Our wafer line moves 100 mm silicon wafers by hand between cassettes, hotplates and rinse baths, and bare fingertips or plain tweezers chip the rims.
We need fingered paddle wafer tweezers, with a flat paddle on one jaw and fingers on the other.

1. The tool picks up one SEMI M1 wafer by its rim, in one gloved hand. The wafer is 100 mm across and 0.525 mm thick, weighs 10 g and has a 32.5 mm flat.
2. It must take a wafer from a full cassette with slots at 4.76 mm pitch.
3. It may touch the front face no more than 5 mm in from the rim, and the back no more than 8 mm. The depth must repeat without the user judging it.
4. The jaws open by themselves to at least 6 mm. Closing them on a wafer takes no more than 4 N at mid-grip, since users make hundreds of lifts a shift.
5. A 15 N pinch holds a level wafer with at least twice the force it needs.
6. The hardest squeeze at mid-grip puts no more than 8 N on the wafer and leaves the tool in shape.
7. Limits: 140 mm long, 14 mm wide, 20 g.
8. It works in a cleanroom, sheds no particles, is non-magnetic and drains static charge. It meets deionised water, isopropanol and acetone, and wafers at up to 350 °C.
9. We need 6,000 a year, at a middle price: a lasting tool, but not a luxury.
10. The maker is a pressed-metal hand-tool shop. The budget covers one new outline die, and the smallest production cutter is 1.5 mm. Final setting by hand is available.

The designer's answer:

**What the wafer asks of the hand**

1. **Holding force.** A level wafer hangs from one side, with its centre 50 mm from the rim. If the paddle reaches 6.6 mm under it and the fingers press from 2.9 mm in, the wafer tips about the paddle's front edge. The fingers must supply 0.1 N × (50 − 6.6) / (6.6 − 2.9) = 1.2 N. Twice that is 2.4 N, to be had from a 15 N pinch.

2. **Two opposed demands.** The tool must close at 4 N or less, so it needs a soft spring. It must also carry the pinch forward to the jaws, so it needs stiff arms. Most of the sizes follow from this.

**Two arms and no moving joint**

3. **Two spring arms, joined at the heel.** A pivot with a separate spring rubs and sheds particles, so it loses. One strip folded at the heel loses on alignment: a fold line 0.1° out of square turns one arm by 0.2°, which shifts its jaw sideways by 125 × tan 0.2° = 0.4 mm. Its blank would also be about 255 mm long. Two separate arms can be lined up at heel and head in a fixture before they are joined.

4. **316L stainless strip, quarter-hard, for both arms.** It conducts, resists the listed liquids and bears the heat. Its yield of 515 MPa comes from cold work, so the arms are never annealed.

**Soft at the root, stiff to the jaws**

5. **Strip 1.5 mm thick, thinned to 0.7 mm at heel and spring.**
   - At 1.5 mm throughout, the spring would be (1.5/0.7)³ = 10 times as stiff at its root, and closing would take far more than 4 N. The pair would weigh about 2 × 1,000 mm² × 1.5 mm × 0.008 g/mm³ = 24 g.
   - At 0.7 mm throughout, the neck would have a tenth of the stiffness, and the pinch would bow the arms together instead of loading the wafer.

6. **A tapered spring.** The arm is 8.5 mm wide at the root, 21 mm from the heel's end. The inner face is ground so that the spring thins from 0.70 mm to about 0.63 mm before the arm thickens. The bending moment falls toward the grip, so the taper evens out the stress. The taper ends in a 0.2 mm shoulder at 49 mm.

7. **A cranked opening.** Each arm leaves the heel at 3.2° and eases to 1.2° at 80 mm. That gives 7.7 mm between soles and paddle, and 4.0 mm between the arms at mid-grip.
   - At 3.2° all the way, the jaws would open 10.4 mm and the closing force would rise from an estimated 3.3 N to about 4.6 N.
   - One straight slope to the same opening would leave only 3.0 mm at mid-grip, and the grips would meet too early.

8. **The grips are the force limit.** Each arm turns about a place some 28 mm from the heel's end, by 2.16° until the jaws touch a wafer. That leaves about 4.0 − 2 × 29 × tan 2.16° = 1.8 mm between the grips. More pinch bows the arms until the grips meet, at an estimated 27 N with 6.5 N on the wafer. At 15 N the estimate is 3.2 N on the wafer. All these forces are still to be tested.

9. **Stress at the root.** The section modulus is 8.5 × 0.7² / 6 = 0.69 mm³.
   - At 15 N: (15 × 36 − 3.2 × 101) / 0.69 = 310 MPa.
   - With the grips meeting: (27 × 36 − 6.5 × 101) / 0.69 = 455 MPa, still below yield.

10. **Handle.** The arm swells to 9.1 mm at the grip and narrows to 5.2 mm at the neck. Forty cross grooves, 0.2 mm deep at 1 mm pitch, give a glove hold. The outer edges are bevelled.

**A paddle that sets the depth**

11. **The step is the stop.** The paddle head steps 2.5 mm away from the finger arm, 118.4 mm from the heel's end, and the rim runs against the step. A separate stop pin would add a piece and a crevice for the same result. The foot of the step is ground square to the plate with a 0.2 mm radius. The 12 mm head also fits against the wafer's flat.

12. **A thin leading edge.** The plate is 6.6 mm long and 0.37 mm thick. Its underside is bevelled at 7° to a 0.08 mm edge. The middle of a lying wafer's rounded rim is 0.26 mm up, so this edge can start beneath it when the heel is raised until the bevel lies on the bench. With the plate itself flat on the bench, the edge would stand too high. On a hotplate the same approach burns the hand: the underside at mid-grip is only 68 × tan (7° − 1°) + 3.3 = 10 mm up, too low for the finger beneath it. Before release both arms must be bent together between head and grip, so that the grip slopes upward from the jaws, by an angle still to be worked out from the room a gloved finger needs; this alters the forming tools, and the contact depths, holding force, closing force, hardest squeeze, root stress and blank lengths must be worked out again. The model does not yet have this upward bend.

**Fingers that touch only with their soles**

13. **Four fingers, 1.7 mm wide, on a 12 mm head.** The slots are (12 − 4 × 1.7) / 3 = 1.73 mm, which the 1.5 mm cutter can make. Five such fingers leave only 1.38 mm a slot even at the 14 mm limit. An unslotted lip could not be levelled piece by piece; separate fingers can.

14. **Drop of 3.2 mm.** It is 0.7 mm more than the step, so the soles reach the paddle before the necks meet. With 0.4 mm of metal, the head stands 3.6 mm above the wafer, and 4.76 − 0.525 − 3.6 = 0.6 mm remains below the next one.

15. **Short soles, raised ends.** The flat soles are 1.5 mm long and lie 2.9 to 4.4 mm ahead of the stop. Beyond them the underside rises at 4°. At first touch the jaws converge by about 2 × (2.16° − 1.0°) = 2.3°, so the cut ends still clear the wafer.

16. **Jaws set open by 1° each.** The bowed arms turn the jaws by about this much, so the jaws should lie flat near the working pinch of 15 N.

**Making 6,000 pairs**

- **Blanking:** one die cuts both arms. Along the inner face, the finger arm needs 119.8 + 3.3 + 4.3 = 127.4 mm and the paddle arm 118.3 + 2.5 + 6.6 = 127.4 mm. The upward bend (point 12) will make the paddle arm, which lies outside it, the longer of the two.
- **Milling:** heel, spring and head are thinned while flat, the head in light passes so that the neck does not bend. The finger slots are cut in the same set-up, with round ends, and the outer toe corners are rounded from the die's 0.5 mm to 1.0 mm.
- **Grinding the spring:** the inner taper follows while the arm is flat.
- **Pressing:** grooves, bevels, opening angle and jaw shape are formed together. Inside bends at the head have a radius of one thickness, 0.4 mm. The walls stand at 75° and 88°, open to the press stroke.
- **Grinding the jaws:** toe relief on one arm; plate, stop corner and front bevel on the other.
- **Bought parts:** none.

**Joining and setting**

1. Degrease both arms and polish the jaw faces while they are accessible.
2. Lay the paddle arm in the fixture, grooves down.
3. Lay the finger arm on it. The fixture holds the edges of heels and heads.
4. Make two 3.5 mm spot welds, 4 and 14.5 mm from the heel's end. With the grips meeting, the root moment is 27 × 36 − 6.5 × 101 = 315 N·mm. Taken as a clamped end 6.5 mm behind the root, the front weld sees about 1.5 × 315 / 6.5 = 73 N of pull. Dress the welds flush.
5. Set the opening by hand and level the toes on a dummy wafer.
6. Clean, passivate, try on a dummy wafer and bag.

**Check against the brief**

| Need | Verdict |
|---|---|
| 1. One wafer, one hand | Not yet met for a wafer lying well in from the edge of a bench or hotplate, where the lower finger has no room (point 12); otherwise met by the layout; handling to be tested |
| 2. Full cassette | Met only with the jaws partly shut: the gap must be well under 2 × 4.76 − 0.525 − 3.6 − 0.37 = 5.0 mm |
| 3. Contact depth | Met without the upward bend: front 4.4 mm at most, back 6.6 mm, set by the stop; to be worked out again with it (point 12) |
| 4. Opening; closing force | Opening met, 7.6 mm at the narrowest; closing 3.3 N estimated, to be worked out again with the upward bend (point 12), then tested |
| 5. Twice the holding force | 3.2 N estimated against 2.4 N; both to be worked out again with the upward bend (point 12), then tested |
| 6. Hardest squeeze | 6.5 N estimated, to be tested; 455 MPa against 515 MPa is a thin margin; both to be worked out again with the upward bend (point 12) before the test |
| 7. Size and mass | Met: 125 mm, 12 mm, 16 g |
| 8. Environment | Liquids, heat and charge met by the steel, if the user is earthed and the glove is static-dissipative; the hand is not yet safe over a hotplate (point 12); warmth of the grip after a run of hot lifts, magnetism after cold forming and particle count to be tested |
| 9. Volume and price | Volume suits the process; not costed; a lasting tool is not yet shown: each 15 N lift takes the root from 0 to 310 MPa, so the fatigue life of root and welds must be worked out with the upward bend (point 12), then tested, before release |
| 10. Tooling | Met for the 1.73 mm slots; whether one outline die still serves both arms must be checked with the upward bend (point 12); forming tools not costed, and the budget names only the outline die, so the buyer must be asked whether it can bear them |

**Trade-offs I accept**

- Only the hand keeps the grip; there is no latch.
- A pinch further forward puts more force on the wafer, so the force limit holds only at mid-grip.
- A wet wafer held on edge relies on friction, so it must hang straight below the jaws. Even at a friction coefficient of 0.1, the 3.2 N estimated at a 15 N pinch then holds 2 × 0.1 × 3.2 = 0.6 N, against a weight of 0.1 N. Held out sideways, the wafer could twist in the jaws. The hanging grip must be tried wet before the tool is released for rinse baths.
- The thin toes can be bent by a knock and must then be reset against a flat.
- The heel lap is a crevice that must be blown dry.
- Hydrofluoric and hydrochloric acid attack the steel, so the tool stays out of both.

design.py (build123d, millimetres) builds the pieces and their assembly, and ends with product, the parts list, where each made piece names the folder of its shop programs. Its other words: bodies: what moves as one, the first standing still; joins: how the copies of a body hold; after: joints that move first; stops: copies that meet at the end of a range; order: each copy with the way it comes from, and how far; show: about six seconds of the product at work; stands: false if it is held, hung or bolted down; limbs: a latch, tab or flap that bends as part of its piece; yearly: how many are made in a year; spec: the ratings, loads, sizes and flows of such a product.

FILE: design.py
from math import copysign, degrees, radians, tan

from build123d import *


# Each arm: x from the heel to the tip, y across, z outward from the welded face.
LENGTH, HEAD_W = 125, 12
MATERIAL = "stainless steel 316L"  # quarter-hard strip, yield 515 MPa, never annealed
STRIP = 1.5  # grip and neck keep the strip's thickness, so that they pass the pinch to the jaws
HEEL_T, HEAD_T = 0.7, 0.4  # heel, spring and head are milled thin in the flat blank
WAFER_D, WAFER_T = 100, 0.525  # the jaws take a SEMI M1 wafer
PINCH_N = 15  # at mid-grip, for 3.2 N on the wafer; the jaws close at 3.3 N; the grips meet at 27 N and cap the clamp at 6.5 N

# Corners of one side: x, half width, radius
SIDE = [(0, 5.4, 5),  # heel
        (25, 4.0, 150),  # waist
        (57, 4.8, 250),  # grip
        (88, 2.55, 200),  # neck
        (110.5, 2.75, 12),  # flare
        (115, HEAD_W / 2, 0.5)]  # shoulder

# Spring set
HEEL_L, CROWN_X = 21, 80
SET_R = 2  # tight, so that the set springs back only 0.1 degree
GRIP_ANGLE, NECK_ANGLE = 3.2, 1.2
SPRING_TAPER, HEAD_TAPER, BLEND_R = (32, 37), (106, 117), 10
RELIEF_X, RELIEF = 49, 0.2  # the spring's inner face is ground to a taper, from its root to this shoulder
FLEX_X = 28  # the whole spring bends; it is taken as turning about this place

# Grip
GROOVES, GROOVE_PITCH, GRIP_X = 40, 1.0, 57
GROOVE_W, GROOVE_DEPTH = 0.6, 0.2
BEVEL_ANGLE = 25
BEVEL = [(29, -0.2), (36, 0.7), (46, 0.8), (57, 0.8), (68, 0.8), (78, 0.8),
         (88, 1.0), (98, 1.1), (105, 1.0), (111, -0.2)]  # x, width

JAW_ANGLE = 1.0  # what the bowed arms turn the jaws by: both lie flat on the wafer from 13 to 15 N of pinch
BEND_R = HEAD_T
FINGER_KNEE, DROP, DROP_ANGLE = 119.8, 3.2, 75  # deeper than the step, yet 0.6 clear of the next wafer at 4.76 pitch
PADDLE_KNEE, STEP, STEP_ANGLE = 118.3, 2.5, 88  # the step stops the wafer's rim
STOP_R, PLATE_STOCK = 0.2, 0.03  # the plate is ground flat, into a corner tighter than the wafer's rim
FINGERS, FINGER_W, TOE_R, CORNER_R = 4, 1.7, 1.0, 0.5
FINGER_PITCH = (HEAD_W - FINGER_W) / (FINGERS - 1)
SLOT_W = FINGER_PITCH - FINGER_W
SLOT_R = 0.75  # the slots run right through the lower bend, and end round
SOLE_END, TOE_LIFT = 122.8, 4  # ahead of the soles the toes rise clear of the wafer
LEAD_IN_ANGLE, LAND = 7, 0.08  # the paddle's underside thins to a polished edge that passes under the rim
OVERRUN = 5  # the formed section runs past both ends of the outline

LEAN, HEEL_Z = 54, 1.1


def slope(angle):
    return tan(radians(angle))


def rise(x):
    """Height of the inner face at x, at rest."""
    return (min(x, CROWN_X) - HEEL_L) * slope(GRIP_ANGLE) + max(x - CROWN_X, 0) * slope(NECK_ANGLE)


def jaw_z(knee, offset, x=LENGTH):
    """Height of a jaw's gripping face at x."""
    return rise(knee) + offset + (x - knee) * slope(JAW_ANGLE)


def foot_x(knee, offset, angle):
    """Where a jaw's wall meets its gripping face."""
    return knee + abs(offset) / slope(angle)


def face_lines(knee, offset, angle):
    """Inner and outer face of an arm, from the side: x, z, radius."""
    foot = foot_x(knee, offset, angle)
    shift = copysign(HEAD_T * slope(angle / 2), -offset)
    knee_r, foot_r = (BEND_R, BEND_R + HEAD_T) if offset < 0 else (BEND_R + HEAD_T, BEND_R)
    (spring, grip), (neck, head), end = SPRING_TAPER, HEAD_TAPER, LENGTH + OVERRUN
    inner = [(-OVERRUN, 0, 0), (HEEL_L, 0, SET_R),
             (RELIEF_X, rise(RELIEF_X) + RELIEF, 0), (RELIEF_X + RELIEF, rise(RELIEF_X + RELIEF), 0),
             (CROWN_X, rise(CROWN_X), SET_R), (knee, rise(knee), knee_r),
             (foot, jaw_z(knee, offset, foot), foot_r), (end, jaw_z(knee, offset, end), 0)]
    outer = [(-OVERRUN, HEEL_T, 0), (HEEL_L, HEEL_T, SET_R), (spring, rise(spring) + HEEL_T, BLEND_R),
             *[(x, rise(x) + STRIP, r) for x, r in ((grip, BLEND_R), (CROWN_X, SET_R), (neck, BLEND_R))],
             (head, rise(head) + HEAD_T, BLEND_R), (knee + shift, rise(knee + shift) + HEAD_T, foot_r),
             (foot + shift, jaw_z(knee, offset, foot + shift) + HEAD_T, knee_r),
             (end, jaw_z(knee, offset, end) + HEAD_T, 0)]
    return inner, outer


def both_sides(side):
    return [(x, -y, r) for x, y, r in side] + side[::-1]


def rounded(corners):
    """A polygon with its own radius at each corner."""
    with BuildSketch() as shape:
        Polygon(*[(u, v) for u, v, _ in corners], align=None)
        for u, v, radius in corners:
            if radius:
                fillet(shape.vertices().sort_by_distance((u, v))[0], radius)
    return shape.sketch


def grooves():
    """The vees that are coined across the grip."""
    grip = Pos(GRIP_X, rise(GRIP_X) + STRIP) * Rot(Z=GRIP_ANGLE)
    with BuildPart() as vees:
        with BuildSketch(Plane.XZ):
            with Locations(grip), GridLocations(GROOVE_PITCH, 0, GROOVES, 1):
                Polygon((0, -GROOVE_DEPTH), (GROOVE_W, GROOVE_DEPTH), (-GROOVE_W, GROOVE_DEPTH), align=None)
        extrude(amount=HEAD_W / 2, both=True)
    return vees.part


def bevels():
    """The wedges that are coined along both outer edges of grip and neck."""
    plan = rounded(both_sides(SIDE)).face()
    with BuildPart() as wedges:
        for x, width in BEVEL:
            edge = (plan & Edge.make_line((x, 0), (x, HEAD_W))).length
            with BuildSketch(Plane.YZ.offset(x)):
                with Locations((edge - width, rise(x) + STRIP)):
                    w, h = 1.5 * STRIP, 1.5 * STRIP * slope(BEVEL_ANGLE)
                    Polygon((w, -h), (w, h), (-w, h), align=None)
        loft()
        mirror(about=Plane.XZ)
    return wedges.part


def pressed_arm(inner, outer, tip_r):
    with BuildPart() as arm:
        with BuildSketch(Plane.XZ):
            add(rounded(inner + outer[::-1]))
        extrude(amount=HEAD_W, both=True)
        with BuildSketch():
            add(rounded(both_sides(SIDE + [(LENGTH, HEAD_W / 2, tip_r)])))
        extrude(amount=HEAD_W, both=True, mode=Mode.INTERSECT)
        add(bevels(), mode=Mode.SUBTRACT)
        add(grooves(), mode=Mode.SUBTRACT)
    return arm.part


def jaw_plane(x, z, angle):
    """A plane through x at height z, rising toward the tip at that angle."""
    return Plane((x, 0, z), x_dir=(1, 0, slope(angle)), z_dir=(-slope(angle), 0, 1))


FINGER_LINES = face_lines(FINGER_KNEE, -DROP, DROP_ANGLE)
PADDLE_LINES = face_lines(PADDLE_KNEE, STEP - PLATE_STOCK, STEP_ANGLE)
TOE_L = LENGTH - foot_x(FINGER_KNEE, DROP, DROP_ANGLE)
STOP_X = foot_x(PADDLE_KNEE, STEP, STEP_ANGLE)
SOLE_Z = jaw_z(FINGER_KNEE, -DROP, SOLE_END)
TOE_RELIEF = jaw_plane(SOLE_END, SOLE_Z, JAW_ANGLE + TOE_LIFT)
PLATE = jaw_plane(STOP_X, jaw_z(PADDLE_KNEE, STEP, STOP_X), JAW_ANGLE)
LEAD_IN = jaw_plane(LENGTH, jaw_z(PADDLE_KNEE, STEP) + LAND, JAW_ANGLE - LEAD_IN_ANGLE)


def make_finger_arm():
    with BuildPart() as arm:
        add(pressed_arm(*FINGER_LINES, TOE_R))
        with BuildSketch():  # three slots part the four toes
            with Locations((LENGTH, 0)), GridLocations(0, FINGER_PITCH, 1, FINGERS - 1):
                RectangleRounded(2 * TOE_L, SLOT_W, SLOT_R)
        extrude(amount=HEAD_W, both=True, mode=Mode.SUBTRACT)
        split(bisect_by=TOE_RELIEF, keep=Keep.TOP)
    return arm.part


def make_paddle_arm():
    with BuildPart() as arm:
        add(pressed_arm(*PADDLE_LINES, CORNER_R))  # grooves and bevels as on the finger arm
        with BuildSketch(Plane(PLATE.origin, x_dir=PLATE.x_dir, z_dir=PLATE.y_dir)):  # plate and stop
            RectangleRounded(HEAD_W, 2 * STEP, STOP_R, align=Align.MIN)
        extrude(amount=HEAD_W, both=True, mode=Mode.SUBTRACT)
        split(bisect_by=LEAD_IN, keep=Keep.BOTTOM)
    return arm.part


POSE = Plane((0, 0, HEEL_Z), x_dir=(-1, 0, slope(LEAN)), z_dir=(0, -1, 0))
GAP = SOLE_Z + jaw_z(PADDLE_KNEE, STEP, SOLE_END)
SHUT = degrees(GAP / 2 / (SOLE_END - FLEX_X))  # each arm's turn until the jaws meet
HOLD = SHUT * (1 - WAFER_T / GAP)  # and until they grip a wafer


def flexing(side):
    """All of an arm ahead of its spring swings toward the other arm."""
    return {"box": [[FLEX_X, -HEAD_W, -HEAD_W], [LENGTH + OVERRUN, HEAD_W, HEAD_W]],
            "at": POSE.from_local_coords((FLEX_X, 0, side * (rise(FLEX_X) + HEEL_T / 2))),
            "axis": side * POSE.y_dir, "range": [0, SHUT]}


if __name__ == "__main__":
    assembly = Compound(children=[
        POSE.location * make_finger_arm(),  # Finger arm-1
        POSE.location * Rot(X=180) * make_paddle_arm(),  # Paddle arm-1
    ])

product = {
    "name": "Four-finger wafer tweezers",
    "yearly": 6000,
    "pieces": {
        "Finger arm": {"folder": "finger_arm", "material": MATERIAL, "finish": "satin stainless steel"},
        "Paddle arm": {"folder": "paddle_arm", "material": MATERIAL, "finish": "satin stainless steel"},
    },
    "bodies": {"tweezers": ["Paddle arm-1", "Finger arm-1"]},
    # Two 3.5 mm spot welds, 4 and 14.5 from the heel's end, made in a fixture that holds the edges of heels and heads;
    # they are dressed flush, then the opening is set and the toes are levelled on a dummy wafer
    "joins": [["Finger arm-1", "Paddle arm-1", "weld"]],
    "limbs": [{"name": "paddle", "of": "Paddle arm-1", **flexing(-1)},
              {"name": "fingers", "of": "Finger arm-1", **flexing(1), "after": {"paddle": SHUT}}],
    "stops": [{"joint": "fingers", "at": SHUT, "between": ["fingers", "paddle"]}],
    "order": [{"put": ["Paddle arm-1"]}, {"put": ["Finger arm-1"], "from": [0, -1, 0], "travel": 20}],
    "show": [{"move": {"fingers": turn, "paddle": turn}, "seconds": seconds}
             for turn, seconds in ((HOLD, 1.5), (HOLD, 1), (0, 1), (SHUT, 1.5), (0, 1))],
    "stands": False,
    "spec": {"wafer": WAFER_D, "grams": 16, "range_c": [20, 350],
             "size": [80, 12, 105],
             "wetted": ["Finger arm-1", "Paddle arm-1"], "meets": ["DI water", "isopropanol", "acetone"],
             "mates": [["Paddle arm-1", f"wafer {WAFER_D}",  # the soles press 2.9 to 4.4 mm inside this wafer's rim
                        POSE.from_local_coords((LENGTH, 0, -jaw_z(PADDLE_KNEE, STEP))), POSE.z_dir]],
             "loads": [{"on": arm, "newtons": PINCH_N, "way": -side * POSE.z_dir,
                        "at": POSE.from_local_coords((GRIP_X, 0, side * (rise(GRIP_X) + STRIP)))}
                       for arm, side in (("Finger arm-1", 1), ("Paddle arm-1", -1))]},
}
